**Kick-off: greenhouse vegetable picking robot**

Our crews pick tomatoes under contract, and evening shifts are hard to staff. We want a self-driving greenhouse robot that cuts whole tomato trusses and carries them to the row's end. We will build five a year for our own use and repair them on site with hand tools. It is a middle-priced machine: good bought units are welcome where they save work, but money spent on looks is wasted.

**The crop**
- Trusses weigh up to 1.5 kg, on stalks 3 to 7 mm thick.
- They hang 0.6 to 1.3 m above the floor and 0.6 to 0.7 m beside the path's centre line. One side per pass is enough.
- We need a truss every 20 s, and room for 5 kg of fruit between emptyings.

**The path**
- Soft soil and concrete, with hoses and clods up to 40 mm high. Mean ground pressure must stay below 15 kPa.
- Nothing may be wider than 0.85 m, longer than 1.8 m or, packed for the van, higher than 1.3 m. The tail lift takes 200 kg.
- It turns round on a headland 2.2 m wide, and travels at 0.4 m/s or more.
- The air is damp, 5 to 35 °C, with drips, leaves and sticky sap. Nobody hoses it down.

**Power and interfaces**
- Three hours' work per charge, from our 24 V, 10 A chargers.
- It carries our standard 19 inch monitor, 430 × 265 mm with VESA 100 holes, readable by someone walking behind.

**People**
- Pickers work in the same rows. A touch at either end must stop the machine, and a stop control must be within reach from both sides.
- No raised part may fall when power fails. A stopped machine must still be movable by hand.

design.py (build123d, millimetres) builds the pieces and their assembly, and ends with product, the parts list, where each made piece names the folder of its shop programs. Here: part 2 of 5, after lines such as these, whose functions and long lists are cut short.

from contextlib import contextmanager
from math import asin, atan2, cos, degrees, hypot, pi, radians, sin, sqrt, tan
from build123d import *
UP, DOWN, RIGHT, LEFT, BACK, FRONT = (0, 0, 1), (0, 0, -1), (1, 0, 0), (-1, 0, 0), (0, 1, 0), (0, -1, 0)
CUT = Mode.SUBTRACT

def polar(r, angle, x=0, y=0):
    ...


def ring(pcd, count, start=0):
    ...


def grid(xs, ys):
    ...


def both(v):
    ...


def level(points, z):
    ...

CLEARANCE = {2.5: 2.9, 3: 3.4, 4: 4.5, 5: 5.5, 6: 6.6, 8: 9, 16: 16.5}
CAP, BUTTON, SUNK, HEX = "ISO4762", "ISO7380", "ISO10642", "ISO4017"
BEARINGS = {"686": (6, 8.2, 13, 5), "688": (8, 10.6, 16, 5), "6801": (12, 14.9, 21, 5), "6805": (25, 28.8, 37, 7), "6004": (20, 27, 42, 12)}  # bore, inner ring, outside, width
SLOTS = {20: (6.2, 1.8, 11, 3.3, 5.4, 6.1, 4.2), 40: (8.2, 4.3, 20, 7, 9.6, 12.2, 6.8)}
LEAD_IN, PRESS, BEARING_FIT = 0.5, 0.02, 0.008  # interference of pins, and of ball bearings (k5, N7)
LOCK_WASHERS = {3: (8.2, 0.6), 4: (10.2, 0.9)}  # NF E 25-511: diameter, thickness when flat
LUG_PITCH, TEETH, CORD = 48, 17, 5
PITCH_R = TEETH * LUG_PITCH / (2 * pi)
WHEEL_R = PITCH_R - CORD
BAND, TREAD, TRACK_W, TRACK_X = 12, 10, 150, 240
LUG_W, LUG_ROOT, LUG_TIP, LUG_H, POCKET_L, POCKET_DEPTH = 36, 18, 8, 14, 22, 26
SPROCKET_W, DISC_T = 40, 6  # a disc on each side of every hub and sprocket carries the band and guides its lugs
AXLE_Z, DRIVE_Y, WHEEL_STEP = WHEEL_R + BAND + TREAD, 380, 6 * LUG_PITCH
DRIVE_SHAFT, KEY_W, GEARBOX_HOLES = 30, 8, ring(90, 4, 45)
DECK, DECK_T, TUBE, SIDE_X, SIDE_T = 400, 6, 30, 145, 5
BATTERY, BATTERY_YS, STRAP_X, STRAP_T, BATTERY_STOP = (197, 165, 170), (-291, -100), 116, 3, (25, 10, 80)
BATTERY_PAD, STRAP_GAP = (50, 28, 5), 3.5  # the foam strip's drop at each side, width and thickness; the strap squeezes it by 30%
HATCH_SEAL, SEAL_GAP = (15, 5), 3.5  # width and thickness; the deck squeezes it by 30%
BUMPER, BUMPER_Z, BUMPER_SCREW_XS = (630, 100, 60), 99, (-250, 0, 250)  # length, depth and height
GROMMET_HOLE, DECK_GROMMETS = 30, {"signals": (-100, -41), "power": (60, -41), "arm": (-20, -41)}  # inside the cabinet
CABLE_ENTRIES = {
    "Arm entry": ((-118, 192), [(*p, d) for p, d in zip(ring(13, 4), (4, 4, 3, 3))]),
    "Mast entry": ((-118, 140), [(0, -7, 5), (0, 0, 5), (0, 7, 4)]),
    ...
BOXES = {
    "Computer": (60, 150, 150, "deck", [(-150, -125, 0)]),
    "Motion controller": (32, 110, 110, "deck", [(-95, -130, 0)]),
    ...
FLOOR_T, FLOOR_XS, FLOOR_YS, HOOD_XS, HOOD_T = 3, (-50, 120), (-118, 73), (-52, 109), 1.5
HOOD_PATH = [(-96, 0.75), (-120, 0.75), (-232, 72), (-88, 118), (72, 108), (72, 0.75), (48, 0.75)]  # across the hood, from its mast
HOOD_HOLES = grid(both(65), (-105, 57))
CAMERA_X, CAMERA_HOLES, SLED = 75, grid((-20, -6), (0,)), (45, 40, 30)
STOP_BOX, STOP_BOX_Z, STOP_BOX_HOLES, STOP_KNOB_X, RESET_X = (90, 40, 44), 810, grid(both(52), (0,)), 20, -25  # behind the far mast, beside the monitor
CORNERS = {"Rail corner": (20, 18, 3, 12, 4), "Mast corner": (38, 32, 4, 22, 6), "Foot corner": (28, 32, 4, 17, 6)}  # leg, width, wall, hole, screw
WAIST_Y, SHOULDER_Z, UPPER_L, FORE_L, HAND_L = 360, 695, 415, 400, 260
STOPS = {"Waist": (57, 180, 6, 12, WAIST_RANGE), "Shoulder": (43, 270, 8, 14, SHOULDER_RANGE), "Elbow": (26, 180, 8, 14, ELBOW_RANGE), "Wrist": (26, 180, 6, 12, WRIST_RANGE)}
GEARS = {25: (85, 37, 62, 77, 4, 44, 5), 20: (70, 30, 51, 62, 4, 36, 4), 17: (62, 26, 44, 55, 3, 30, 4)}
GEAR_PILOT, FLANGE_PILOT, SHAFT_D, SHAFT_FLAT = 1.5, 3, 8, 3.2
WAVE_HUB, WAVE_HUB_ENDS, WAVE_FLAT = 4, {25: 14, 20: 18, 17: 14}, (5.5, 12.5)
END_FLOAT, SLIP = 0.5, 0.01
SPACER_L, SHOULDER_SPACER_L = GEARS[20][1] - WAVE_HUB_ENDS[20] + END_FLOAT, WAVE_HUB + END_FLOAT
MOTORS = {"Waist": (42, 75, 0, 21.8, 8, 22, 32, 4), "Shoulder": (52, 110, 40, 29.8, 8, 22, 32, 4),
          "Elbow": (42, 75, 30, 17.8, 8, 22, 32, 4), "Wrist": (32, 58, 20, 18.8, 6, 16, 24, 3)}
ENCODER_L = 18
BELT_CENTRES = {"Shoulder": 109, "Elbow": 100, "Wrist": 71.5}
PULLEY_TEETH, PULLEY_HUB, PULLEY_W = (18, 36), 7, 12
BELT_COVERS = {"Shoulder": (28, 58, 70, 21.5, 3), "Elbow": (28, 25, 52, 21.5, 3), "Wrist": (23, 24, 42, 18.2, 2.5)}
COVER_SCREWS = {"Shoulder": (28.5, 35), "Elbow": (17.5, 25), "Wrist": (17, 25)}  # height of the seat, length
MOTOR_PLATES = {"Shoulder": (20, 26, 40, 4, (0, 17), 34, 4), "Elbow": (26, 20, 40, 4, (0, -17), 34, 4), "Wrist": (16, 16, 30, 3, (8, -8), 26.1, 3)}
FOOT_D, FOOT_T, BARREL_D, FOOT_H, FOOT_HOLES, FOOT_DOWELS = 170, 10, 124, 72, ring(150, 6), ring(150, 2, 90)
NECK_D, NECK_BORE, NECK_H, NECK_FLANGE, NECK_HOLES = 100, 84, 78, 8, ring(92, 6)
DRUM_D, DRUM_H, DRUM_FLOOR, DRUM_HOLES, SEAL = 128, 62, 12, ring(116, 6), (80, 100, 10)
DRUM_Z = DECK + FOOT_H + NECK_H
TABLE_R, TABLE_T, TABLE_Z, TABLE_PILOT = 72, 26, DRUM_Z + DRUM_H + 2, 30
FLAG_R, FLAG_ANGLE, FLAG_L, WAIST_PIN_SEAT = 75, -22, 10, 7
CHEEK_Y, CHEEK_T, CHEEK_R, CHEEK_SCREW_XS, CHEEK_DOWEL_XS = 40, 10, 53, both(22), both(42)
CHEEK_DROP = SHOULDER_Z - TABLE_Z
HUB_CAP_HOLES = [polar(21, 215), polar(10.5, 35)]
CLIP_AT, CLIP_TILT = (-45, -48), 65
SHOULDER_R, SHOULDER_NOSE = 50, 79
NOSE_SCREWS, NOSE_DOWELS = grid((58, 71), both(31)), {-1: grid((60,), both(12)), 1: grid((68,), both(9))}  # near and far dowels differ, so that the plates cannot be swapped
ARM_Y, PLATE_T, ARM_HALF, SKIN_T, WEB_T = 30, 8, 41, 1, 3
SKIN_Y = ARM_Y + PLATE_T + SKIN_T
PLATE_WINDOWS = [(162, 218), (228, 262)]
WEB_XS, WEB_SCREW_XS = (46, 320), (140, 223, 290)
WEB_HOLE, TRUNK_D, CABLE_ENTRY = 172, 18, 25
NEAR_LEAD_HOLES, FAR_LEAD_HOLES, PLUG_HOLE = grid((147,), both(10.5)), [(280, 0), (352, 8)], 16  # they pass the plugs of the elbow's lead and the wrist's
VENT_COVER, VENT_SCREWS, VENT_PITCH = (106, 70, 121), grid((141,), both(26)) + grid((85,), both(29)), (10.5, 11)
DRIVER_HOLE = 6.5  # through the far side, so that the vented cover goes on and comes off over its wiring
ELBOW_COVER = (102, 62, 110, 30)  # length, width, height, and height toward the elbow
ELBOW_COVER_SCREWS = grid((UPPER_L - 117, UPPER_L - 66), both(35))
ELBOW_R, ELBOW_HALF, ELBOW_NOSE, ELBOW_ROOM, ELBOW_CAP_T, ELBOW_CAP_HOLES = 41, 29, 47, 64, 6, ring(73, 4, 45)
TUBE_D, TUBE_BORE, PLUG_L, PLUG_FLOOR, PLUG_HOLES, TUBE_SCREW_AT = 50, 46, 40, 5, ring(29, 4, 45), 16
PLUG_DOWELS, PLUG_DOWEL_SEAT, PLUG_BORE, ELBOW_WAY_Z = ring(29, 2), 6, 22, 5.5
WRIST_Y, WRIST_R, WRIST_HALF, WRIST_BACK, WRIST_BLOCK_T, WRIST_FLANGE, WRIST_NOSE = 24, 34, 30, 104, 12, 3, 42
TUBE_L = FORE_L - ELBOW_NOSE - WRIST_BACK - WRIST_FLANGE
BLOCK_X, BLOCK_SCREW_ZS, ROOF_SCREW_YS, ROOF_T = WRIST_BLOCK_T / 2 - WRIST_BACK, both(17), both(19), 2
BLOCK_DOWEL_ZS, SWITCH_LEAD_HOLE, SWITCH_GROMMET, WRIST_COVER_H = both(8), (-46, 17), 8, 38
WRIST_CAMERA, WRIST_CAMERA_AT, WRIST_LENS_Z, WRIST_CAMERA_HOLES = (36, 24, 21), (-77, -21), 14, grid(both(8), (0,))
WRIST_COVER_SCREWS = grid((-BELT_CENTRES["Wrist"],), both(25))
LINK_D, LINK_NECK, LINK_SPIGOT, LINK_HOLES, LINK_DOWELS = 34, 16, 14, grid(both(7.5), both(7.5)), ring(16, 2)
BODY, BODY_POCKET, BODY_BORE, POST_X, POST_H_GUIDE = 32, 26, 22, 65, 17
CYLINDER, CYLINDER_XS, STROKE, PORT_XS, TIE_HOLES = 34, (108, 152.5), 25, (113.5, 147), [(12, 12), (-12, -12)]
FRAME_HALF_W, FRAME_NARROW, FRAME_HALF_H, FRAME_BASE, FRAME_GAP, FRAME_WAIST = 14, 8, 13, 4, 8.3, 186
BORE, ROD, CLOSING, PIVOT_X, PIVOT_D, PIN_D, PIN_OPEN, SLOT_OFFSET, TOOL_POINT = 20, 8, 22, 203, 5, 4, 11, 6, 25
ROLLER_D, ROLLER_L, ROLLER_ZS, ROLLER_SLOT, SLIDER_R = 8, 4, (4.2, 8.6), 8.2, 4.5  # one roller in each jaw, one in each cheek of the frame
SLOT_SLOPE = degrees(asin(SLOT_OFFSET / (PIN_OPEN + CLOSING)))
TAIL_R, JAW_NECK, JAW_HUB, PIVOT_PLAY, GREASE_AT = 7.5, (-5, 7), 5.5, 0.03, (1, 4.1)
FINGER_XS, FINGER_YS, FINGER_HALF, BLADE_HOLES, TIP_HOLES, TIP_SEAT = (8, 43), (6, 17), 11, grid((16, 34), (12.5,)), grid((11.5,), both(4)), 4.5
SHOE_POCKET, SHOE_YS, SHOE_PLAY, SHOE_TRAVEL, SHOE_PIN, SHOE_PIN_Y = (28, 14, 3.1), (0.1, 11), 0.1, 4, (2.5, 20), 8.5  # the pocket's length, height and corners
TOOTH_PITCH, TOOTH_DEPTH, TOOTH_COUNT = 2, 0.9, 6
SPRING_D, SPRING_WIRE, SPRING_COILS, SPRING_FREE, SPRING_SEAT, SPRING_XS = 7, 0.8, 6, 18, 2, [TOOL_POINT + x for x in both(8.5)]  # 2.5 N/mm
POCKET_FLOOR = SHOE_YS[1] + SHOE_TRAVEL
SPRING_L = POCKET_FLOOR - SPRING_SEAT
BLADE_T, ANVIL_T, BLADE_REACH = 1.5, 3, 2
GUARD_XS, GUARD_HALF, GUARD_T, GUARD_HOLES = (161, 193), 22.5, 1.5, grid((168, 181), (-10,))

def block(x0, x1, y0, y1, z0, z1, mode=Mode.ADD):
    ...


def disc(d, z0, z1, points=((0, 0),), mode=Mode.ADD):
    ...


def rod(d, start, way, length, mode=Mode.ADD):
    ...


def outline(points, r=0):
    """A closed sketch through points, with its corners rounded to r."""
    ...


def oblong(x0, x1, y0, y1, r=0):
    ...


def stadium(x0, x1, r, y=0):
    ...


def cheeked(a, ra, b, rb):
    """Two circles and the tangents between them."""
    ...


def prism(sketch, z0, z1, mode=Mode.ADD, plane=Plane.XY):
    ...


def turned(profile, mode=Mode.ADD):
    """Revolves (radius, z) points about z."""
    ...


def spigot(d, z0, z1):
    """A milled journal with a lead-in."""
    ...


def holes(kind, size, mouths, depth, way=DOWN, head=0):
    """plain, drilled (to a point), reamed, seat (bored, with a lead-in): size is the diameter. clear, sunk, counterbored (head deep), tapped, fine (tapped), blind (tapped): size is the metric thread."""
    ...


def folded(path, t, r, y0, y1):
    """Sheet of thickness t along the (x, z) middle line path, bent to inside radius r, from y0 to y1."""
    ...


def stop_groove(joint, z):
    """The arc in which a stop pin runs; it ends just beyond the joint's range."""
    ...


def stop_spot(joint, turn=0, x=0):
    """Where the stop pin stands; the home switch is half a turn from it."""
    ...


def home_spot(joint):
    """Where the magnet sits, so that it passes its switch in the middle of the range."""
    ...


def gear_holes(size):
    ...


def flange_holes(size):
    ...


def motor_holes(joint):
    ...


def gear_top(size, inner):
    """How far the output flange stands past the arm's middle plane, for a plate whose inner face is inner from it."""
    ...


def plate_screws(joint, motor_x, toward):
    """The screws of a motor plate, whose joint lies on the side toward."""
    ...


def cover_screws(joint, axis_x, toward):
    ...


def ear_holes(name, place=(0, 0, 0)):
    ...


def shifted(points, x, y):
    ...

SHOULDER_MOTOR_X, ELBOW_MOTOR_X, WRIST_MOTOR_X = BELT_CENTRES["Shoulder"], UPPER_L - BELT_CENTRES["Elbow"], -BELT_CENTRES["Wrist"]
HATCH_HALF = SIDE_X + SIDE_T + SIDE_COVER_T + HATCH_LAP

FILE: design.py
def make_camera_sled():
    length, w, h = SLED
    with BuildPart() as sled:
        block(*both(w / 2), *both(h / 2), 0, length)
        holes("clear", 4, [(0, h / 2, length + x) for x, _ in CAMERA_HOLES], h, FRONT)
    return sled.part


def make_hood():
    """x runs across the hood, y along the camera."""
    with BuildPart() as hood:
        folded(HOOD_PATH, HOOD_T, 2, *both((HOOD_XS[1] - HOOD_XS[0]) / 2))
        holes("plain", 4.2, [(v, u, HOOD_T) for u, v in HOOD_HOLES], HOOD_T)
    return hood.part


def make_hood_back():
    with BuildPart() as back:
        with BuildSketch() as sketch:
            add(outline(HOOD_PATH[1:-1]))
            offset(amount=-HOOD_T / 2 - 0.05, kind=Kind.INTERSECTION)
            fillet(sketch.vertices(), 2.5)
        extrude(amount=HOOD_T, dir=UP)
    return back.part


# ---- Waist
def make_pedestal_foot():
    r, b, n, c = FOOT_D / 2, BARREL_D / 2, NECK_BORE / 2 - 0.03, LEAD_IN
    with BuildPart() as foot:
        turned([(b - 5, 0), (r - 1, 0), (r, 1), (r, FOOT_T - 1), (r - 1, FOOT_T), (b, FOOT_T), (b, FOOT_H - 9), (b - 9, FOOT_H), (n, FOOT_H), (n, FOOT_H + 3 - c), (n - c, FOOT_H + 3),
                (35, FOOT_H + 3), (35, FOOT_H - 8), (b - 10, FOOT_H - 8), (b - 6, FOOT_H - 12), (b - 6, 1)])
        holes("clear", 8, level(FOOT_HOLES, FOOT_T), FOOT_T)
        holes("reamed", 6.02, level(FOOT_DOWELS, 0), FOOT_T, UP)
        holes("clear", 4, level(NECK_HOLES, FOOT_H), 8)
    return foot.part


def make_pedestal_head():
    r, n, b, c, top = DRUM_D / 2, NECK_D / 2, NECK_BORE / 2, LEAD_IN, NECK_H - NECK_FLANGE
    with BuildPart() as head:
        turned([(b + c, 0), (n - c, 0), (n, c), (n, top), (r - c, top), (r, top + c), (r, NECK_H), (n - 0.03, NECK_H), (n - 0.03, NECK_H + 1.5), (n - 0.03 - c, NECK_H + 2),
                (b + 3, NECK_H + 2), (b, NECK_H - 1), (b, c)])
        holes("blind", 4, level(NECK_HOLES, 0), 10, UP)
        holes("clear", 5, level(DRUM_HOLES, NECK_H), NECK_FLANGE)
    return head.part


DRUM_RECESS = 2.5
SENSOR_Z = 31.5


def make_waist_drum():
    r, s, g, c, p, floor = DRUM_D / 2, SEAL[1] / 2, GEARS[25][0] / 2 + 0.02, LEAD_IN, MOTORS["Waist"][5] / 2 + 0.02, DRUM_FLOOR - GEAR_PILOT
    with BuildPart() as drum:
        turned([(p + c, DRUM_RECESS), (NECK_D / 2, DRUM_RECESS), (NECK_D / 2, c), (NECK_D / 2 + c, 0), (r + 1, 0), (r + 2, 1), (r + 2, 11), (r, 13), (r, DRUM_H - 1), (r - 1, DRUM_H),
                (s + 1, DRUM_H), (s, DRUM_H - 2), (s, DRUM_H - SEAL[2]), (s - 3, DRUM_H - SEAL[2]), (s - 3, DRUM_FLOOR), (g + c, DRUM_FLOOR), (g, DRUM_FLOOR - c), (g, floor), (p, floor), (p, DRUM_RECESS + c)])
        holes("blind", 5, level(DRUM_HOLES, 0), 10, UP)
        holes("sunk", 4, level(gear_holes(25), DRUM_RECESS), floor - DRUM_RECESS, UP)
        holes("sunk", 4, level(motor_holes("Waist"), floor), floor - DRUM_RECESS)
        holes("blind", 3, [(*polar(r, FLAG_ANGLE), SENSOR_Z)], 6, (*polar(-1, FLAG_ANGLE), 0))
        stop_groove("Waist", DRUM_H)
    return drum.part


HUB_Z = DRUM_Z + DRUM_FLOOR - GEAR_PILOT + GEARS[25][1] - FLANGE_PILOT
HUB_H = TABLE_Z - HUB_Z


def make_waist_hub():
    r, f, p, c = SEAL[0] / 2, GEARS[25][2] / 2 + 0.02, TABLE_PILOT / 2 - 0.02, LEAD_IN
    with BuildPart() as hub:
        turned([(f + 0.3, 0), (r - 1, 0), (r, 3), (r, HUB_H - c), (r - c, HUB_H), (p, HUB_H), (p, HUB_H + 4 - c), (p - c, HUB_H + 4), (0, HUB_H + 4), (0, FLANGE_PILOT), (f, FLANGE_PILOT), (f, 0.3)])
        holes("clear", 5, level(flange_holes(25), HUB_H), HUB_H - FLANGE_PILOT)
    return hub.part


def make_turntable():
    with BuildPart() as table:
        with BuildSketch() as sketch:
            Circle(TABLE_R)
            Rectangle(2 * TABLE_R + 2, 2 * CHEEK_Y, mode=Mode.INTERSECT)
            add(cheeked(polar(TABLE_R - 22, FLAG_ANGLE), 14, polar(FLAG_R, FLAG_ANGLE), 7))
            fillet(sketch.vertices().filter_by(lambda v: abs(hypot(v.X, v.Y) - TABLE_R) < 0.01 and v.X > 0 and -CHEEK_Y + 1 < v.Y < 0), 6.5)
        extrude(amount=TABLE_T)
        holes("seat", TABLE_PILOT, [(0, 0, 0)], 5, UP)
        holes("counterbored", 5, level(flange_holes(25), TABLE_T), TABLE_T, head=6)
        holes("blind", 4, [(*polar(FLAG_R, FLAG_ANGLE), 0)], 10, UP)
        holes("reamed", STOPS["Waist"][2] - PRESS, [(*stop_spot("Waist"), 0)], WAIST_PIN_SEAT + 1, UP)
        for s in both(1):
            holes("blind", 6, [(x, s * CHEEK_Y, TABLE_T / 2) for x in CHEEK_SCREW_XS], 12, (0, -s, 0))
            holes("reamed", 5 - PRESS, [(x, s * CHEEK_Y, TABLE_T / 2) for x in CHEEK_DOWEL_XS], 8, (0, -s, 0))
    return table.part


def bush(d, bore, length):
    turned([(bore / 2, 0), (d / 2, 0), (d / 2, length - 1), (d / 2 - 1, length), (bore / 2, length)])


def make_home_flag():
    """Holds the steel head of its screw 1.5 mm over the waist's inductive switch."""
    with BuildPart() as flag:
        bush(14, CLEARANCE[4], FLAG_L)
    return flag.part


# ---- Shoulder. Plates have their inner face at z = 0.
def cheek(down):
    with BuildSketch() as sketch:
        Circle(CHEEK_R)
        add(oblong(*both(CHEEK_R), 0, down * CHEEK_DROP))
    prism(sketch.sketch, 0, CHEEK_T)
    y = down * (CHEEK_DROP - TABLE_T / 2)
    holes("sunk", 6, level(grid(CHEEK_SCREW_XS, (y,)), CHEEK_T), CHEEK_T)
    holes("reamed", 5.02, level(grid(CHEEK_DOWEL_XS, (y,)), 0), CHEEK_T, UP)


def gear_seat(size, x, t, start=0):
    """The pilot and screws for a strain wave unit's housing."""
    holes("seat", GEARS[size][0] + 0.04, [(x, 0, 0)], GEAR_PILOT, UP)
    holes("sunk", GEARS[size][4], level(shifted(ring(GEARS[size][3], 6, start), x, 0), t), t - GEAR_PILOT)


def bearing_seat(name, mouth, way, relief, floating=False):
    """A seat whose shoulder touches the outer ring only."""
    _, inner, outside, width = BEARINGS[name]
    d, depth = (outside + SLIP, width + 2 * END_FLOAT) if floating else (outside - BEARING_FIT, width)
    holes("seat", d, [mouth], depth, way)
    holes("plain", round((inner + outside) / 2), [tuple(m + depth * w for m, w in zip(mouth, way))], relief, way)


def stop_and_switch(joint, x, t):
    holes("reamed", STOPS[joint][2] - PRESS, [(*stop_spot(joint, 0, x), 0)], t, UP)
    holes("fine", 5, [(*stop_spot(joint, 180, x), 0)], t, UP)


def make_near_cheek():
    with BuildPart() as plate:
        cheek(-1)
        gear_seat(25, 0, CHEEK_T, 30)
        bearing_seat("686", (0, 0, GEAR_PILOT), UP, CHEEK_T - GEAR_PILOT - 6, floating=True)
        holes("tapped", 3, level(HUB_CAP_HOLES, CHEEK_T), CHEEK_T - GEAR_PILOT)
        holes("tapped", 4, [(*CLIP_AT, CHEEK_T)], CHEEK_T)
    return plate.part


def make_far_cheek():
    with BuildPart() as plate:
        cheek(1)
        bearing_seat("6805", (0, 0, 0), UP, CHEEK_T - 8, floating=True)
        stop_and_switch("Shoulder", 0, CHEEK_T)
    return plate.part


def make_hub_cap():
    with BuildPart() as cap:
        prism(cheeked((0, 0), 15, HUB_CAP_HOLES[0], 5), 0, 2)
        holes("plain", 5, [(0, 0, 2)], 2)
        holes("clear", 3, level(HUB_CAP_HOLES, 2), 2)
    return cap.part


def gear_room(size, low, top):
    """The room round a strain wave unit, and the pilot for its output flange."""
    disc(GEARS[size][0] + 2, low, top - FLANGE_PILOT, mode=CUT)
    holes("seat", GEARS[size][2] + 0.04, [(0, 0, top - FLANGE_PILOT)], FLANGE_PILOT, UP)


def stop_and_magnet(joint, z):
    stop_groove(joint, z)
    holes("plain", 4.1, [(*home_spot(joint), z)], 2)


SHOULDER_WEB, ELBOW_WEB, WRIST_WEB = 8, 7, 7


def make_shoulder_drum():
    """z runs along the axis, from the arm's middle plane to the far side."""
    half, top, end = CHEEK_Y - 1, gear_top(25, CHEEK_Y), CHEEK_Y + CHEEK_T
    with BuildPart() as drum:
        disc(2 * SHOULDER_R, -half, half)
        with BuildSketch(Plane.XY.offset(-ARM_Y)) as nose:
            Circle(SHOULDER_R)
            add(oblong(0, SHOULDER_NOSE, *both(ARM_HALF), 3))
            fillet(nose.vertices().filter_by(lambda v: 20 < v.X < 40), 20)
        extrude(amount=2 * ARM_Y)
        disc(72, top + SHOULDER_WEB, half, mode=CUT)
        disc(28.5, top + SHOULDER_WEB, CHEEK_Y)
        spigot(BEARINGS["6805"][0] + BEARING_FIT, CHEEK_Y, end)
        gear_room(25, -half, top)
        stop_and_magnet("Shoulder", half)
        bearing_seat("688", (0, 0, end), DOWN, end - 5 - top)
        holes("clear", 5, level(flange_holes(25), top + SHOULDER_WEB), SHOULDER_WEB)
        for s in both(1):
            holes("blind", 5, level(NOSE_SCREWS, s * ARM_Y), 14, (0, 0, -s))
            holes("reamed", 5 - PRESS, level(NOSE_DOWELS[s], s * ARM_Y), 8, (0, 0, -s))
    return drum.part


def input_shaft(collar, hub, spacer):
    """z = 0 is the outer face of its 688 bearing, which the pulley clamps. From the collar's end at -collar, a screw in the other end clamps the wave generator's hub, a spacer and the 686."""
    top, step, end, c = PULLEY_HUB + PULLEY_W - 0.2, 0.3 - collar - hub, 0.2 - collar - hub - spacer - BEARINGS["686"][3], LEAD_IN
    r, small = (SHAFT_D - SLIP) / 2, (BEARINGS["686"][0] + BEARING_FIT) / 2
    turned([(0, end), (small - c, end), (small, end + c), (small, step), (r - 0.3, step), (r, step + 0.3), (r, -collar), (5, -collar),
            (5, -5), (r, -5), (r, top - c), (r - c, top), (0, top)])
    flat(PULLEY_HUB - 1, top)
    flat(step, -collar - 1)
    holes("blind", 4, [(0, 0, top)], 9)
    holes("blind", 3, [(0, 0, end)], 6.5, UP)


def flat(z0, z1):
    block(SHAFT_FLAT, SHAFT_D, *both(SHAFT_D), z0, z1, CUT)


def make_shoulder_shaft():
    face = 2 * CHEEK_Y + CHEEK_T + GEAR_PILOT
    with BuildPart() as shaft:
        input_shaft(face - WAVE_HUB_ENDS[25], WAVE_HUB_ENDS[25] - WAVE_HUB, SHOULDER_SPACER_L)
    return shaft.part


def make_elbow_shaft():
    with BuildPart() as shaft:
        input_shaft(PLATE_T - GEAR_PILOT + WAVE_HUB, WAVE_HUB_ENDS[20] - WAVE_HUB, SPACER_L)
    return shaft.part


def make_wrist_shaft():
    with BuildPart() as shaft:
        input_shaft(PLATE_T - GEAR_PILOT + WAVE_HUB, WAVE_HUB_ENDS[17] - WAVE_HUB, SPACER_L)
    return shaft.part


def make_gear_spacer(length=SPACER_L):
    """Its foot bears on the wave generator, its nose on the inner ring of the 686."""
    bore, nose = BEARINGS["686"][0] / 2 + 0.05, BEARINGS["686"][1] / 2
    with BuildPart() as spacer:
        turned([(bore, 0), (5.2, 0), (5.5, 0.3), (5.5, length - 1), (nose, length - 1), (nose, length), (bore, length)])
    return spacer.part


def make_shoulder_spacer():
    return make_gear_spacer(SHOULDER_SPACER_L)


# ---- Upper arm
def arm_outline(half, t):
    """From the hollow that clears the shoulder to the round end at the elbow."""
    with BuildSketch() as sketch:
        add(oblong(40, UPPER_L, *both(half)))
        with Locations((UPPER_L, 0)):
            Circle(half)
        Circle(CHEEK_R + 0.5, mode=CUT)
    prism(sketch.sketch, 0, t)
    for joint, x in (("Shoulder", SHOULDER_MOTOR_X), ("Elbow", ELBOW_MOTOR_X)):
        disc(MOTORS[joint][0] + 4, 0, t, [(x, 0)], CUT)


def arm_plate(side):
    arm_outline(ARM_HALF, PLATE_T)
    for x0, x1 in PLATE_WINDOWS:
        prism(oblong(x0, x1, *both(27), 9), 0, PLATE_T, CUT)
    holes("sunk", 5, level(NOSE_SCREWS, PLATE_T), PLATE_T)
    holes("reamed", 5.02, level(NOSE_DOWELS[side], 0), PLATE_T, UP)
    for s in both(1):
        holes("blind", 3, [(x, s * ARM_HALF, PLATE_T / 2) for x in WEB_SCREW_XS], 7, (0, -s, 0))


def make_near_plate():
    with BuildPart() as plate:
        arm_plate(-1)
        gear_seat(20, UPPER_L, PLATE_T)
        bearing_seat("688", (UPPER_L, 0, PLATE_T), DOWN, PLATE_T - 5 - GEAR_PILOT)
        holes("tapped", 4, level(plate_screws("Elbow", ELBOW_MOTOR_X, 1), PLATE_T), PLATE_T)
        holes("tapped", 3, level(cover_screws("Elbow", UPPER_L, -1), PLATE_T), PLATE_T)
        holes("clear", 3, level(VENT_SCREWS, PLATE_T), PLATE_T)
        holes("plain", PLUG_HOLE, level(NEAR_LEAD_HOLES, PLATE_T), PLATE_T)
    return plate.part


FAR_TAPS = cover_screws("Shoulder", 0, 1) + ELBOW_COVER_SCREWS


def make_far_plate():
    with BuildPart() as plate:
        arm_plate(1)
        holes("seat", BEARINGS["6805"][2] + SLIP, [(UPPER_L, 0, 0)], PLATE_T, UP)
        stop_and_switch("Elbow", UPPER_L, PLATE_T)
        holes("plain", PLUG_HOLE, level(FAR_LEAD_HOLES, PLATE_T), PLATE_T)
        holes("plain", DRIVER_HOLE, level(VENT_SCREWS, PLATE_T), PLATE_T)
        holes("tapped", 4, level(plate_screws("Shoulder", SHOULDER_MOTOR_X, -1), PLATE_T), PLATE_T)
        holes("tapped", 3, level(FAR_TAPS, PLATE_T), PLATE_T)
    return plate.part


def make_near_skin():
    with BuildPart() as skin:
        arm_outline(ARM_HALF - 1, SKIN_T)
        disc(2 * ARM_HALF, 0, SKIN_T, [(UPPER_L, 0)], CUT)
        block(UPPER_L - 20, UPPER_L + 1, *both(ARM_HALF), 0, SKIN_T, CUT)
        holes("clear", 4, level(plate_screws("Elbow", ELBOW_MOTOR_X, 1), SKIN_T), SKIN_T)
        holes("clear", 3, level(cover_screws("Elbow", UPPER_L, -1) + VENT_SCREWS, SKIN_T), SKIN_T)
        holes("plain", PLUG_HOLE, level(NEAR_LEAD_HOLES, SKIN_T), SKIN_T)
    return skin.part


def make_far_skin():
    with BuildPart() as skin:
        arm_outline(ARM_HALF - 1, SKIN_T)
        holes("plain", 33, [(UPPER_L, 0, SKIN_T)], SKIN_T)
        holes("plain", 12, level([stop_spot("Elbow", turn, UPPER_L) for turn in (0, 180)], SKIN_T), SKIN_T)
        holes("plain", PLUG_HOLE, level(FAR_LEAD_HOLES, SKIN_T), SKIN_T)
        holes("plain", DRIVER_HOLE, level(VENT_SCREWS, SKIN_T), SKIN_T)
        holes("clear", 4, level(plate_screws("Shoulder", SHOULDER_MOTOR_X, -1), SKIN_T), SKIN_T)
        holes("clear", 3, level(FAR_TAPS, SKIN_T), SKIN_T)
    return skin.part


WEB_SCREWS = grid(WEB_SCREW_XS, both(ARM_Y + PLATE_T / 2))


def make_arm_web():
    with BuildPart() as web:
        prism(oblong(*WEB_XS, *both(ARM_Y + PLATE_T), 2), 0, WEB_T)
        prism(stadium(212, 272, 5), 0, WEB_T, CUT)
        holes("plain", 24, [(WEB_HOLE, 0, WEB_T)], WEB_T)
        holes("clear", 3, level(WEB_SCREWS, WEB_T), WEB_T)
    return web.part


def make_motor_plate(joint="Elbow"):
    """About the motor's axis; the joint lies toward -x."""
    near, far, half, t, along, across, m = MOTOR_PLATES[joint]
    with BuildPart() as plate:
        prism(oblong(-near, far, *both(half), 2), 0, t)
        for x, y in grid(along, both(across)):
            prism(stadium(x - 1.2, x + 1.2, CLEARANCE[m] / 2, y), 0, t, CUT)
        holes("plain", MOTORS[joint][5] + 0.2, [(0, 0, t)], t)
        holes("sunk", MOTORS[joint][7], level(motor_holes(joint), t), t)
    return plate.part


def make_wrist_motor_plate():
    return make_motor_plate("Wrist")


def belt_cover(part, joint, hub_holes=True):
    """From the joint's axis at the origin to the motor's on +x."""
    (r, h, x, y, m), c, (near, far, _, t, *_) = BELT_COVERS[joint], BELT_CENTRES[joint], MOTOR_PLATES[joint]
    prism(stadium(0, c, r), 0, h)
    fillet(part.edges().group_by(Axis.Z)[-1], 2.5)
    prism(stadium(0, c, r - 2), 0, h - 2, CUT)
    disc(2 * m + 3.5, 0, h - 2, grid((x,), both(y)))
    block(c - near - 1.5, c + far + 2.5, *both(r), 0, t + 0.3, CUT)
    if hub_holes:
        holes("seat", 19, level([(0, 0), (c, 0)], h), 2)
    holes("counterbored", m, level(grid((x,), both(y)), h), h, head=h - COVER_SCREWS[joint][0])


def make_shoulder_belt_cover():
    with BuildPart() as cover:
        belt_cover(cover, "Shoulder", hub_holes=False)  # its pulleys lie deep, so it is shut against fingers
        block(-CHEEK_R, CHEEK_R + 6, *both(CHEEK_R), 0, CHEEK_Y + CHEEK_T + 1 - SKIN_Y, CUT)
    return cover.part


def make_elbow_belt_cover():
    with BuildPart() as cover:
        belt_cover(cover, "Elbow")
    return cover.part


def make_wrist_belt_cover():
    with BuildPart() as cover:
        belt_cover(cover, "Wrist")
    return cover.part


def make_vented_cover():
    """Over the shoulder motor; x as on the upper arm."""
    length, width, h = VENT_COVER
    x0, x1, r = SHOULDER_MOTOR_X - (length - width) / 2, SHOULDER_MOTOR_X + (length - width) / 2, width / 2
    vents = [(SHOULDER_MOTOR_X + i * VENT_PITCH[0], j * VENT_PITCH[1]) for j in range(-2, 3) for i in range(abs(j) - 4, 5 - abs(j))]
    with BuildPart() as cover:
        prism(stadium(x0, x1, r), 0, h)
        fillet(cover.edges().group_by(Axis.Z)[-1], 2)
        prism(stadium(x0, x1, r - 2), 0, h - 2, CUT)
        disc(9.5, 0, 12, VENT_SCREWS)
        block(x1, x1 + r, *both(9), 0, 30, CUT)
        rod(TRUNK_D + 6, (x0 - r, 0, CABLE_ENTRY), RIGHT, 6, CUT)
        block(x0 - r, x0 - r + 6, *both(TRUNK_D / 2 + 3), 0, CABLE_ENTRY, CUT)  # open below, so that it goes on over the plugged cable
        holes("plain", 5, level(vents, h), 2)
        holes("plain", 4, level(VENT_SCREWS, 0), 8, UP)
    return cover.part


def make_elbow_motor_cover():
    """Over the elbow motor's tail, and the cable's way to the hollow trunnion; x as on the upper arm."""
    (length, width, tall, low), x = ELBOW_COVER, ELBOW_MOTOR_X
    x0, x1, r = x - (length - width) / 2, x + (length - width) / 2, width / 2
    with BuildPart() as cover:
        prism(stadium(x0, x1, r), 0, tall)
        fillet(cover.edges().group_by(Axis.Z)[-1], 3)
        prism(cheeked((x1, 0), r - 4, (UPPER_L, 0), ARM_HALF - 1), 0, low)
        for u, v in ELBOW_COVER_SCREWS:
            prism(oblong(u - 5, u + 5, 0, v * 8 / 7, 3), 0, 3)
        prism(stadium(x0, x1, r - 2), 0, tall - 2, CUT)
        prism(cheeked((x1, 0), r - 6, (UPPER_L, 0), ARM_HALF - 3), 0, low - 2, CUT)
        holes("plain", 5, level(grid([x + 10 * k for k in range(-3, 4)], (-11, 0, 11)), tall), 2)
        holes("clear", 3, level(ELBOW_COVER_SCREWS, 3), 3)
    return cover.part


# ---- Elbow and forearm
def nosed(r, nose, half):
    """A circle that runs out along its tangents to a flat at x = nose."""
    touch = degrees(atan2(half, nose)) + 90 - degrees(asin(r / hypot(nose, half)))
    with BuildSketch() as sketch:
        with BuildLine():
            back = ThreePointArc(polar(r, touch), (-r, 0), polar(r, -touch))
            Polyline(back @ 1, (nose, -half), (nose, half), back @ 0)
        make_face()
    return sketch.sketch


ELBOW_END = ELBOW_HALF - ELBOW_CAP_T


def make_elbow_drum():
    top = gear_top(20, ARM_Y)
    with BuildPart() as drum:
        prism(nosed(ELBOW_R, ELBOW_NOSE, 21), -ELBOW_HALF, ELBOW_END)
        gear_room(20, -ELBOW_HALF, top)
        holes("seat", ELBOW_ROOM, [(0, 0, ELBOW_END)], ELBOW_END - top - ELBOW_WEB)
        bearing_seat("686", (0, 0, top), UP, ELBOW_WEB - 6, floating=True)
        holes("clear", 4, level(flange_holes(20), top + ELBOW_WEB), ELBOW_WEB)
        holes("blind", 3, level(ELBOW_CAP_HOLES, ELBOW_END), 8)
        holes("blind", 4, [(ELBOW_NOSE, u, v) for u, v in PLUG_HOLES], 8, LEFT)
        holes("reamed", 4 - PRESS, [(ELBOW_NOSE, u, v) for u, v in PLUG_DOWELS], PLUG_DOWEL_SEAT + 0.5, LEFT)
        holes("plain", PLUG_HOLE, [(ELBOW_ROOM / 2 - 1, 0, ELBOW_END)], ELBOW_END)  # the wrist's plug turns here into the forearm
        holes("drilled", PLUG_HOLE, [(ELBOW_NOSE, 0, ELBOW_WAY_Z)], 17, LEFT)
    return drum.part


def make_elbow_cap():
    r, s, t, c, j = ELBOW_R, ELBOW_ROOM / 2 - 0.02, ELBOW_CAP_T, LEAD_IN, (BEARINGS["6805"][0] + BEARING_FIT) / 2
    with BuildPart() as cap:
        turned([(12, -2), (s - c, -2), (s, c - 2), (s, 0), (r, 0), (r, t - c), (r - c, t), (14.25, t), (14.25, t + 1), (j, t + 1), (j, t + 9 - c), (j - c, t + 9), (10, t + 9), (9, t + 8), (9, 1)])
        stop_and_magnet("Elbow", t)
        holes("sunk", 3, level(ELBOW_CAP_HOLES, t), t)
    return cap.part


def make_tube_plug():
    r, bore = TUBE_BORE / 2 - 0.08, PLUG_BORE / 2
    with BuildPart() as plug:
        turned([(bore, 0), (r - 0.3, 0), (r, 0.3), (r, PLUG_L - 1), (r - 1, PLUG_L), (18.5, PLUG_L), (18.5, PLUG_FLOOR), (bore, PLUG_FLOOR)])
        holes("clear", 4, level(PLUG_HOLES, PLUG_FLOOR), PLUG_FLOOR)
        holes("reamed", 4.02, level(PLUG_DOWELS, 0), PLUG_FLOOR, UP)
        for angle in range(0, 360, 90):
            holes("tapped", 4, [(*polar(r, angle), TUBE_SCREW_AT)], 5, (*polar(-1, angle), 0))
    return plug.part


def make_forearm_tube():
    with BuildPart() as tube:
        disc(TUBE_D, 0, TUBE_L)
        disc(TUBE_BORE, 0, TUBE_L, mode=CUT)
        for angle in range(0, 360, 90):
            holes("clear", 4, [(*polar(TUBE_D / 2, angle), z) for z in (TUBE_SCREW_AT, TUBE_L - TUBE_SCREW_AT)], 3, (*polar(-1, angle), 0))
    return tube.part


# ---- Wrist
def make_wrist_block():
    """z runs along the forearm from the cheeks' ends, y is up; its flange lies between them and the tube."""
    t, f = WRIST_BLOCK_T, WRIST_FLANGE
    with BuildPart() as end:
        block(*both(WRIST_Y), *both(WRIST_HALF), -f, t)
        block(*both(WRIST_Y + PLATE_T), *both(WRIST_HALF), -f, -0.2)
        prism(oblong(*both(6.5), -23, 9, 6), -f, t, CUT)  # for the wrist's lead and its plug, which dip under the motor
        holes("tapped", 4, level(PLUG_HOLES, t), t + f)
        holes("reamed", 4 - PRESS, level(PLUG_DOWELS, -f), PLUG_DOWEL_SEAT + 0.5, UP)
        holes("blind", 3, [(x, WRIST_HALF, t / 2) for x in ROOF_SCREW_YS], 7, FRONT)
        for s in both(1):
            holes("blind", 4, [(s * WRIST_Y, y, t / 2) for y in BLOCK_SCREW_ZS], 9, (-s, 0, 0))
            holes("reamed", 5 - PRESS, [(s * WRIST_Y, y, t / 2) for y in BLOCK_DOWEL_ZS], 7.5, (-s, 0, 0))
    return end.part


def wrist_cheek():
    with BuildSketch() as sketch:
        Circle(WRIST_R)
        add(oblong(-WRIST_BACK, 0, *both(WRIST_HALF)))
        fillet(sketch.vertices().filter_by(lambda v: -WRIST_R < v.X < 0), 12)
    prism(sketch.sketch, 0, PLATE_T)
    disc(MOTORS["Wrist"][0] + 3, 0, PLATE_T, [(WRIST_MOTOR_X, 0)], CUT)
    holes("sunk", 4, level(grid((BLOCK_X,), BLOCK_SCREW_ZS), PLATE_T), PLATE_T)
    holes("reamed", 5.02, level(grid((BLOCK_X,), BLOCK_DOWEL_ZS), 0), PLATE_T, UP)


def make_near_wrist_cheek():
    with BuildPart() as plate:
        wrist_cheek()
        prism(stadium(WRIST_MOTOR_X, WRIST_MOTOR_X + 23, 7.5), 0, PLATE_T, CUT)  # passes the motor's socket
        gear_seat(17, 0, PLATE_T)
        bearing_seat("688", (0, 0, PLATE_T), DOWN, PLATE_T - 5 - GEAR_PILOT)
        holes("tapped", 3, level(plate_screws("Wrist", WRIST_MOTOR_X, 1), PLATE_T), PLATE_T)
        holes("tapped", 2.5, level(cover_screws("Wrist", 0, -1), PLATE_T), PLATE_T)
    return plate.part


def make_far_wrist_cheek():
    with BuildPart() as plate:
        wrist_cheek()
        bearing_seat("6801", (0, 0, 0), UP, PLATE_T - 6, floating=True)
        stop_and_switch("Wrist", 0, PLATE_T)
        holes("tapped", 3, level(WRIST_COVER_SCREWS, PLATE_T), PLATE_T)
        holes("plain", SWITCH_GROMMET, [(*SWITCH_LEAD_HOLE, PLATE_T)], PLATE_T)
    return plate.part


def make_wrist_drum():
    half, top = WRIST_Y - 1, gear_top(17, WRIST_Y)
    with BuildPart() as drum:
        prism(nosed(WRIST_R, WRIST_NOSE, LINK_D / 2), -half, half)
        disc(14.5, half, WRIST_Y)
        spigot(BEARINGS["6801"][0] + BEARING_FIT, WRIST_Y, WRIST_Y + 6)
        gear_room(17, -half, top)
        stop_and_magnet("Wrist", half)
        bearing_seat("686", (0, 0, top), UP, 3, floating=True)
        holes("counterbored", 4, level(flange_holes(17), half), half - top, head=half - top - WRIST_WEB)
        holes("blind", 4, [(WRIST_NOSE, u, v) for u, v in LINK_HOLES], 7.5, LEFT)
        holes("reamed", 4 - PRESS, [(WRIST_NOSE, u, v) for u, v in LINK_DOWELS], PLUG_DOWEL_SEAT + 0.5, LEFT)
    return drum.part

def make_wrist_roof():
    with BuildPart() as roof:
        prism(oblong(-WRIST_BACK, -40, *both(WRIST_Y + 3), 2), 0, ROOF_T)
        holes("clear", 3, level(grid((BLOCK_X,), ROOF_SCREW_YS) + shifted(WRIST_CAMERA_HOLES, *WRIST_CAMERA_AT), ROOF_T), ROOF_T)
    return roof.part


def make_wrist_motor_cover():
    with BuildPart() as cover:
        disc(40, 0, WRIST_COVER_H)
        fillet(cover.edges().group_by(Axis.Z)[-1], 4)
        prism(oblong(*both(5), *both(WRIST_HALF - 0.5), 3), 0, 3)
        disc(36, 0, WRIST_COVER_H - 3, mode=CUT)
        holes("clear", 3, level(shifted(WRIST_COVER_SCREWS, -WRIST_MOTOR_X, 0), 3), 3)
    return cover.part


# ---- Gripper
BODY_X, LINK_FLOOR = WRIST_NOSE + LINK_NECK, 9.6


def make_wrist_link():
    """z runs along the hand from the drum's nose, x is up."""
    half, end = BODY_POCKET / 2 - 0.03, LINK_NECK + LINK_SPIGOT
    with BuildPart() as link:
        disc(LINK_D, 0, LINK_NECK)
        prism(oblong(*both(half), *both(half), 6.5), LINK_NECK, end)
        holes("counterbored", 4, level(LINK_HOLES, end), end, head=end - LINK_FLOOR)
        holes("reamed", 4.02, level(LINK_DOWELS, 0), 5, UP)
        for s in both(1):
            holes("blind", 3, [(s * half, 0, POST_X - WRIST_NOSE)], 6.5, (-s, 0, 0))
        for angle in (0, 90, 180, 270):
            holes("drilled", 5, [(*polar(LINK_D / 2, angle), 5.5)], 3.5, (*polar(-1, angle), 0))
    return link.part


def make_gripper_body():
    """z runs along the hand, x is up."""
    length = CYLINDER_XS[0] - BODY_X
    with BuildPart() as body:
        prism(oblong(*both(BODY / 2), *both(BODY / 2), 1), 0, length)
        prism(oblong(*both(BODY_POCKET / 2), *both(BODY_POCKET / 2), 6.2), 0, LINK_SPIGOT + 0.5, CUT)
        holes("plain", BODY_BORE, [(0, 0, length)], length - LINK_SPIGOT - 0.5)
        holes("blind", 4, [(v, -u, length) for u, v in TIE_HOLES], 13)
        for s in both(1):
            holes("clear", 3, [(s * BODY / 2, 0, POST_X - BODY_X)], (BODY - BODY_POCKET) / 2, (-s, 0, 0))
    return body.part


def make_guide_post():
    with BuildPart() as post:
        bush(12, CLEARANCE[3], POST_H_GUIDE)
    return post.part


GUIDE_SLOT = (PIVOT_X - PIN_OPEN - STROKE - 0.5, PIVOT_X - PIN_OPEN + 0.5)


def make_jaw_frame():
    """Each cheek is narrow on one side, where it clears the head of a tie screw, and ends in a round nose that the open fingers pass."""
    x0, x1, half, end = CYLINDER_XS[1], CYLINDER_XS[1] + FRAME_BASE, FRAME_HALF_H, PIVOT_X + FRAME_NARROW
    with BuildPart() as frame:
        block(x0, x1, *both(CYLINDER / 2), *both(CYLINDER / 2))
        for s in both(1):
            block(x1, FRAME_WAIST, -s * FRAME_HALF_W, s * FRAME_NARROW, 0, s * CYLINDER / 2)
        prism(stadium(FRAME_WAIST - FRAME_NARROW, PIVOT_X, FRAME_NARROW), *both(half))
        for z0, z1 in (both(FRAME_GAP), (half, CYLINDER), (-CYLINDER, -half)):
            prism(oblong(x1, end + 5, z0, z1, 3.2), *both(FRAME_HALF_W), CUT, Plane.XZ)
        holes("plain", 13.1, [(x0, 0, 0)], FRAME_BASE + 3, RIGHT)
        holes("clear", 4, [(x0, y, z) for y, z in TIE_HOLES], FRAME_BASE, RIGHT)
        holes("reamed", PIVOT_D - PRESS, [(PIVOT_X, 0, half)], 2 * half)
        prism(stadium(*GUIDE_SLOT, ROLLER_SLOT / 2), *both(half), CUT)  # guides the slider's pin against the twist of the two jaws
        for s in both(1):
            holes("tapped", 2.5, [(x, s * y, s * half) for x, y in GUARD_HOLES], half - FRAME_GAP, (0, 0, -s))
    return frame.part


SLIDER_X = CYLINDER_XS[1] + 2.5 + STROKE


def make_slider():
    with BuildPart() as slider:
        block(SLIDER_X, PIVOT_X - PIN_OPEN, *both(SLIDER_R), *both(ROD / 2))
        disc(2 * SLIDER_R, *both(ROD / 2), [(PIVOT_X - PIN_OPEN, 0)])
        holes("reamed", PIN_D - PRESS, [(PIVOT_X - PIN_OPEN, 0, ROD / 2)], ROD)
        holes("blind", 4, [(SLIDER_X, 0, 0)], 6, RIGHT)
    return slider.part


def make_roller():
    r, bore, c = ROLLER_D / 2, PIN_D / 2 + 0.025, 0.3
    with BuildPart() as roller:
        turned([(bore, 0), (r - c, 0), (r, c), (r, ROLLER_L - c), (r - c, ROLLER_L), (bore, ROLLER_L)])
    return roller.part


def on_slot(along):
    """A place on a jaw's slot, measured from where the roller stands when the jaws are shut."""
    return polar(along, SLOT_SLOPE, -PIN_OPEN - CLOSING)


SLOT_ENDS, JAW_ZS = [on_slot(CLOSING - STROKE - 0.5), on_slot(CLOSING + 2)], (0.05, FRAME_GAP - 0.1)


def shoe_outline(play=0):
    length, height, r = SHOE_POCKET
    return oblong(*[TOOL_POINT + x for x in both(length / 2 - play)], *both(height / 2 - play), r)


def make_jaw():
    """About its pivot, shut. Both jaws are this piece, the near one turned over."""
    (low, top), (x0, x1), (y0, y1), (back, front), lip = JAW_ZS, FINGER_XS, FINGER_YS, JAW_NECK, FINGER_HALF - SHOE_POCKET[1] / 2
    with BuildPart() as jaw:
        with BuildSketch(mode=Mode.PRIVATE) as neck:
            add(outline([(back, -JAW_HUB), (front, -JAW_HUB), (front, y0), (x1, y0), (x1, y1), (back, y1)]))
            fillet(neck.vertices().group_by(Axis.Y)[0], JAW_HUB - 0.5)
            fillet(neck.vertices().sort_by_distance((front, y0, 0))[0], 3.1)
        with BuildSketch(mode=Mode.PRIVATE) as tail:
            add(neck.sketch)
            add(cheeked(on_slot(CLOSING - STROKE + 0.5), TAIL_R, on_slot(PIN_OPEN + CLOSING - 1), TAIL_R))
            fillet([tail.vertices().sort_by_distance((back, y, 0))[0] for y in (-2.5, 12.5)], 3.1)
        prism(neck.sketch, low, top)
        prism(tail.sketch, ROLLER_ZS[0], top)
        block(x0, x1, y0, y1, *both(FINGER_HALF))
        prism(cheeked(SLOT_ENDS[0], ROLLER_SLOT / 2, SLOT_ENDS[1], ROLLER_SLOT / 2), 0, top, CUT)
        prism(shoe_outline(), -POCKET_FLOOR, -y0, CUT, Plane.XZ)
        holes("reamed", PIVOT_D + PIVOT_PLAY, [(0, 0, low)], top - low, UP)
        holes("reamed", SHOE_PIN[0] - PRESS, [(TOOL_POINT, SHOE_PIN_Y, -FINGER_HALF)], 2 * FINGER_HALF, UP)
        holes("tapped", 2.5, [(x1, y, z) for y, z in TIP_HOLES], x1 - TOOL_POINT - SHOE_POCKET[0] / 2 + 0.5, LEFT)
        for s in both(1):
            holes("tapped", 2.5, level(BLADE_HOLES, s * FINGER_HALF), lip, (0, 0, -s))
        holes("blind", 3, [(GREASE_AT[0], y1, GREASE_AT[1])], 7, FRONT)  # a screw presses grease into the pivot, and sap out of it
        holes("drilled", 1.5, [(GREASE_AT[0], y1, GREASE_AT[1])], y1 - 1, FRONT)
    return jaw.part


def make_finger_tip():
    x0, x1, back = FINGER_XS[1], HAND_L - PIVOT_X, FINGER_YS[1] + 1
    with BuildPart() as tip:
        prism(outline([(x0, 0.6), (x1 - 7, 0.6), (x1, 4), (x1, back), (x0, back)]), *both(FINGER_HALF))
        holes("counterbored", 2.5, [(x1, y, z) for y, z in TIP_HOLES], x1 - x0, LEFT, x1 - x0 - TIP_SEAT)
    return tip.part


TOOTH_ZS = [(k - (TOOTH_COUNT - 1) / 2) * TOOTH_PITCH for k in range(TOOTH_COUNT)]


def make_jaw_pad():
    """The sprung shoe, as it lies in its jaw. The finger's pin passes a hole that is wider by the shoe's travel, and keeps it in."""
    (face, back), hole = SHOE_YS, SHOE_PIN[0] + SHOE_TRAVEL + 0.1
    with BuildPart() as shoe:
        prism(shoe_outline(SHOE_PLAY), -back, -face, plane=Plane.XZ)
        teeth()
        holes("plain", SPRING_D + 0.5, [(x, back, 0) for x in SPRING_XS], back - SPRING_SEAT, FRONT)
        holes("plain", hole, [(TOOL_POINT, SHOE_PIN_Y + (SHOE_PIN[0] - hole) / 2, SHOE_POCKET[1] / 2 - SHOE_PLAY)], SHOE_POCKET[1] - 2 * SHOE_PLAY)
    return shoe.part


def teeth():
    for z in TOOTH_ZS:
        prism(outline([(SHOE_YS[0], z - TOOTH_DEPTH), (SHOE_YS[0] + TOOTH_DEPTH, z), (SHOE_YS[0], z + TOOTH_DEPTH)]), *FINGER_XS, CUT, Plane.YZ)


def make_shoe_spring():
    with BuildPart() as spring:
        disc(SPRING_D, 0, SPRING_L)
        disc(SPRING_D - 2 * SPRING_WIRE, 0, SPRING_L, mode=CUT)
    return spring.part


BLADE_XS, BLADE_EDGE, BLADE_BEVEL = (FINGER_XS[0] + 1.5, FINGER_XS[1] - 1), 0.05 - BLADE_REACH, 20


def make_blade():
    with BuildPart() as blade:
        block(*BLADE_XS, BLADE_EDGE, FINGER_YS[1], 0, BLADE_T)
        bevel()
        holes("clear", 2.5, level(BLADE_HOLES, BLADE_T), BLADE_T)
    return blade.part


def bevel():
    prism(outline([(BLADE_EDGE, 0), (BLADE_EDGE + BLADE_T / tan(radians(BLADE_BEVEL)), 0), (BLADE_EDGE, BLADE_T)]), *BLADE_XS, CUT, Plane.YZ)


def make_anvil():
    with BuildPart() as anvil:
        block(*BLADE_XS, BLADE_REACH, FINGER_YS[1] + 1, 0, ANVIL_T)
        holes("clear", 2.5, level(BLADE_HOLES, ANVIL_T), ANVIL_T)
    return anvil.part


def make_jaw_guard():
    """Round the swinging tails and under the frame, where it keeps the lower rollers on their pin; x runs across the hand, y along it."""
    t, middle = GUARD_T, sum(GUARD_XS) / 2
    x, low = GUARD_HALF + t / 2, -FRAME_HALF_H - t / 2
    with BuildPart() as guard:
        folded([(-x, FRAME_HALF_H - 0.5), (-x, low), (x, low), (x, FRAME_HALF_H - 0.5)], t, t, *GUARD_XS)
        prism(stadium(middle - 4, middle + 4, 4), *both(x + t), CUT, Plane.YZ)
        holes("clear", 2.5, [(y, u, -FRAME_HALF_H) for u, y in GUARD_HOLES], t)
    return guard.part


def make_top_guard():
    half, end = GUARD_HALF + GUARD_T, PIVOT_X + 3
    with BuildPart() as guard:
        side = [(GUARD_XS[0], half), (GUARD_XS[1], half), (end, 11)]
        prism(outline([(x, -y) for x, y in side] + side[::-1], 3), 0, GUARD_T)
        holes("clear", 2.5, level(GUARD_HOLES, GUARD_T), GUARD_T)
    return guard.part


# ---- Standard parts and bought units
def hexagon(across, z0, z1, mode=Mode.ADD):
    prism(outline(ring(across / cos(pi / 6), 6)), z0, z1, mode)


def make_screw(kind, m, length):
    r, tip = m / 2, [(0, -length), (0.4 * m, -length), (m / 2, 0.1 * m - length)]
    key = {2.5: 1.5, 3: 2, 4: 2.5, 5: 3, 6: 4, 8: 5}[m]
    with BuildPart() as screw:
        if kind == CAP:
            head = {2.5: 2.25, 3: 2.75, 4: 3.5, 5: 4.25, 6: 5, 8: 6.5}[m]
            turned(tip + [(r, 0), (head, 0), (head, 0.9 * m), (head - 0.1 * m, m), (0, m)])
            hexagon(key * 1.25, 0.45 * m, m, CUT)
        elif kind == BUTTON:
            head = {3: 2.85, 4: 3.8, 5: 4.75, 6: 5.25, 8: 7}[m]
            turned(tip + [(r, 0), (head, 0), (head, 0.08 * m), (0.8 * head, 0.34 * m), (0.45 * head, 0.55 * m), (0, 0.55 * m)])
            hexagon(key, 0.15 * m, 0.55 * m, CUT)
        elif kind == SUNK:
            turned(tip + [(r, -0.62 * m), (1.12 * m, 0), (0, 0)])
            hexagon(key, -0.44 * m, 0, CUT)
        else:
            turned(tip + [(r, 0), (0, 0)])
            hexagon(13, 0, 5.3)
    return screw.part


def make_nut(m, across, height, collar=0):
    with BuildPart() as nut:
        hexagon(across, 0, height)
        if collar:
            disc(0.9 * across, height, height + collar)
        disc(m, 0, height + collar, mode=CUT)
    return nut.part


def make_ring(bore, outside, z0, z1, corner=0):
    with BuildPart() as part:
        disc(outside, z0, z1)
        disc(bore, z0, z1, mode=CUT)
        if corner:
            chamfer(part.edges().filter_by(GeomType.CIRCLE), corner)
    return part.part


def make_lock_washer(m):
    d, t = LOCK_WASHERS[m]
    return make_ring(m + 0.1, d, 0, t)


def make_pin(d, length):
    c = d / 10
    with BuildPart() as pin:
        turned([(0, 0), (d / 2 - c, 0), (d / 2, c), (d / 2, length - c), (d / 2 - c, length), (0, length)])
    return pin.part


def make_inner_ring(name):
    return make_ring(*BEARINGS[name][:2], 0, BEARINGS[name][3], 0.2)


def make_outer_ring(name):
    _, inner, outside, width = BEARINGS[name]
    return make_ring(inner + 0.1, outside, 0, width, 0.2)


def make_clinch_nut():
    with BuildPart() as nut:
        turned([(1.5, -0.9), (2.1, -0.9), (2.1, 0), (3.15, 0), (3.15, 1.5), (1.5, 1.5)])
    return nut.part


def make_slot_nut(size, m):
    """z = 0 is the profile's face; x runs along the slot."""
    slot, lip, room, deep, floor, depth, _ = SLOTS[size]
    half = [(slot / 2 - 0.2, -size / 40), (slot / 2 - 0.2, -lip), (room / 2 - 0.6, -lip), (room / 2 - 0.6, -deep), (floor / 2 + 0.2, 0.8 - depth)]
    with BuildPart() as nut:
        prism(outline(half + [(-y, z) for y, z in half[::-1]]), *both(size / 4), plane=Plane.YZ)
        disc(m, -depth, 0, mode=CUT)
    return nut.part


def make_corner(name):
    """Die-cast corner bracket; its legs lie along +x and +z."""
    leg, width, wall, hole, m = CORNERS[name]
    with BuildPart() as corner:
        prism(outline([(0, 0), (leg, 0), (leg, wall), (wall, leg), (0, leg)]), *both(width / 2), plane=Plane.XZ)
        block(wall, leg, *both(width / 2 - 2.5), wall, leg, CUT)
        holes("clear", m, [(hole, 0, wall)], wall)
        holes("clear", m, [(wall, 0, hole)], wall, LEFT)
    return corner.part


def make_end_cap(size):
    with BuildPart() as cap:
        prism(oblong(*both(size / 2), *both(size / 2), size / 16), 0, 3)
        disc(SLOTS[size][-1] + 0.08, -3.5, 0)
    return cap.part


def make_grommet(hole, t, lip=3):
    with BuildPart() as grommet:
        turned([(hole / 2 - 2.5, -t), (hole / 2, -t), (hole / 2, 0), (hole / 2 + lip, 0), (hole / 2 + lip - 1, 2.5), (hole / 2 - 2.5, 2.5)])
    return grommet.part


def make_cable_entry(name):
    """It parts to take leads that have their plugs on, and seals round each of them."""
    r = GROMMET_HOLE / 2
    with BuildPart() as entry:
        turned([(0, -DECK_T), (r, -DECK_T), (r, 0), (r + 3, 0), (r + 2, 2.5), (0, 2.5)])
        for x, y, d in CABLE_ENTRIES[name][1]:
            disc(d, -DECK_T, 2.5, [(x, y)], CUT)
    return entry.part


TRACK_RUN = 3 * WHEEL_STEP
TRACK_LUGS = 2 * TRACK_RUN // LUG_PITCH + TEETH


def make_track():
    """Endless rubber track; the sprocket's axis is z, the front wheel lies toward -x."""
    def along(r, count):
        """Places at radius r that are evenly spaced on the cords."""
        places = []
        for k in range(count):
            half, s = divmod(k * TRACK_LUGS * LUG_PITCH / count, TRACK_RUN + pi * PITCH_R)
            angle = 90 + degrees(max(s - TRACK_RUN, 0) / PITCH_R)
            x, y = polar(r, angle, -min(s, TRACK_RUN))
            places.append(Location((-TRACK_RUN - x, -y), angle + 180) if half else Location((x, y), angle))
        return places

    lug = outline([(1, -LUG_ROOT / 2), (1, LUG_ROOT / 2), (-LUG_H, LUG_TIP / 2), (-LUG_H, -LUG_TIP / 2)])
    with BuildPart() as track:
        with BuildSketch(Plane.XY.offset(-TRACK_W / 2)):
            add(stadium(-TRACK_RUN, 0, WHEEL_R + BAND))
            with Locations(*along(WHEEL_R + BAND + TREAD / 2 - 0.5, 2 * TRACK_LUGS)):
                Rectangle(TREAD + 1, 11)
            add(stadium(-TRACK_RUN, 0, WHEEL_R), mode=CUT)
        extrude(amount=TRACK_W)
        with BuildSketch(Plane.XY.offset(-LUG_W / 2)):
            with Locations(*along(WHEEL_R, TRACK_LUGS)):
                add(lug)
        extrude(amount=LUG_W, dir=UP)
    return track.part


SPROCKET_IN = TRACK_X - SPROCKET_W / 2 - SIDE_X
KEY_ZS, TRAVEL_MOTOR = (SPROCKET_IN + 2, SPROCKET_IN + 38), (80, 152, 42)  # the motor with its brake: diameter, length, its axis behind the flange


def make_gearmotor_case():
    """Its flange lies at z = 0; the motor points to -x."""
    d, length, behind = TRAVEL_MOTOR
    with BuildPart() as case:
        prism(oblong(*both(50), *both(55), 10), -2 * behind, 0)
        disc(60, 0, 3)
        rod(d, (-50, 0, -behind), LEFT, length)
        rod(50, (-50 - length, 0, -behind), LEFT, ENCODER_L)
        disc(36.2, -60, 3, mode=CUT)
        disc(70, -45, -20, mode=CUT)
        holes("plain", 8, level(GEARBOX_HOLES, 0), 16)
    return case.part


def key_shape():
    prism(stadium(KEY_ZS[0] + KEY_W / 2, KEY_ZS[1] - KEY_W / 2, KEY_W / 2), DRIVE_SHAFT / 2 - 4, DRIVE_SHAFT / 2 + 3, plane=Plane((0, 0, 0), UP, RIGHT))


def make_key():
    with BuildPart() as key:
        key_shape()
    return key.part


def make_gearmotor_shaft():
    end, key = SPROCKET_IN + SPROCKET_W - 0.5, make_key()
    with BuildPart() as shaft:
        disc(36, -59.8, SPROCKET_IN)
        disc(69, -44.8, -20.2)
        disc(DRIVE_SHAFT, SPROCKET_IN, end)
        add(key, mode=CUT)
        holes("plain", 8, [(0, 0, end)], 20)
    return shaft.part


BATTERY_POLES = grid(both(70), (55,))


def make_battery():
    w, length, h = BATTERY
    with BuildPart() as battery:
        block(*both(w / 2), *both(length / 2), 0, h)
        fillet(battery.edges().filter_by(Axis.Y).group_by(Axis.Z)[-1], 3)
        disc(16, h, h + 10, BATTERY_POLES)
    return battery.part


def make_battery_pad():
    drop, w, t = BATTERY_PAD
    x = (BATTERY[0] + t) / 2
    with BuildPart() as pad:
        folded([(-x, -drop), (-x, t / 2), (x, t / 2), (x, -drop)], t, 3, *both(w / 2))
    return pad.part


def make_box(name):
    w, length, h = BOXES[name][:3]
    with BuildPart() as unit:
        block(*both(w / 2), *both(length / 2 + 12), 0, 2)
        if name == "Compressor":
            block(*both(w / 2 - 10), *both(length / 2), 2, 12)
            rod(w - 10, (0, -length / 2, 42), BACK, length)
            block(*both(24), length / 2 - 50, length / 2 - 2, 60, h)
        elif name == "Air regulator":
            block(*both(w / 2), *both(length / 2), 2, h - 35)
            disc(w - 8, h - 35, h)
        else:
            block(*both(w / 2), *both(length / 2), 2, h - 10)
            for y in (-length / 4, length / 4):
                block(*both(w / 2 - 4), y - length / 6, y + length / 6, h - 10, h)  # keyed plugs
        holes("clear", 4, level(ear_holes(name), 2), 2)
    return unit.part


def make_knob(d, height):
    """A 22 mm panel unit; the panel's face lies at z = 0."""
    with BuildPart() as knob:
        neck = [(15, 8), (9, 8), (9, height - 12), (d / 2, height - 12), (d / 2, height - 5), (d / 2 - 7, height)] if height > 20 else [(15, height - 2), (d / 2, height)]
        turned([(0, -42), (10, -42), (10, -14), (11, -14), (11, 0), (15, 0), *neck, (0, height)])
    return knob.part


def make_stop_box():
    """It lies on z = 0; x points up."""
    length, w, h = STOP_BOX
    with BuildPart() as box:
        prism(oblong(*both(length / 2 + 14), *both(14), 3), 0, 4)
        prism(oblong(*both(length / 2), *both(w / 2), 4), 0, h)
        holes("clear", 6, level(STOP_BOX_HOLES, 4), 4)
    return box.part


def make_stop_knob():
    with BuildPart() as knob:
        turned([(0, 0), (15, 0), (15, 8), (9, 8), (9, 20), (20, 20), (20, 27), (13, 32), (0, 32)])
    return knob.part


def make_reset_button():
    with BuildPart() as button:
        turned([(0, 0), (14.5, 0), (14.5, 6), (13, 8), (11, 8), (11, 7), (0, 7)])
    return button.part


def make_bumper():
    """A foam body with a two-channel switching strip, on an aluminium rail; its back lies at y = 0."""
    length, depth, h = BUMPER
    with BuildPart() as bumper:
        block(*both(length / 2), 0, depth, *both(h / 2))
        fillet(bumper.edges().filter_by(Axis.X).group_by(Axis.Y)[-1], h / 2 - 5)
        holes("plain", 6, [(x, 0, 0) for x in BUMPER_SCREW_XS], 10, BACK)
    return bumper.part


def make_hatch_seal():
    with BuildPart() as strip:
        block(*both(HATCH_HALF), *both(HATCH_SEAL[0] / 2), 0, HATCH_SEAL[1])
    return strip.part
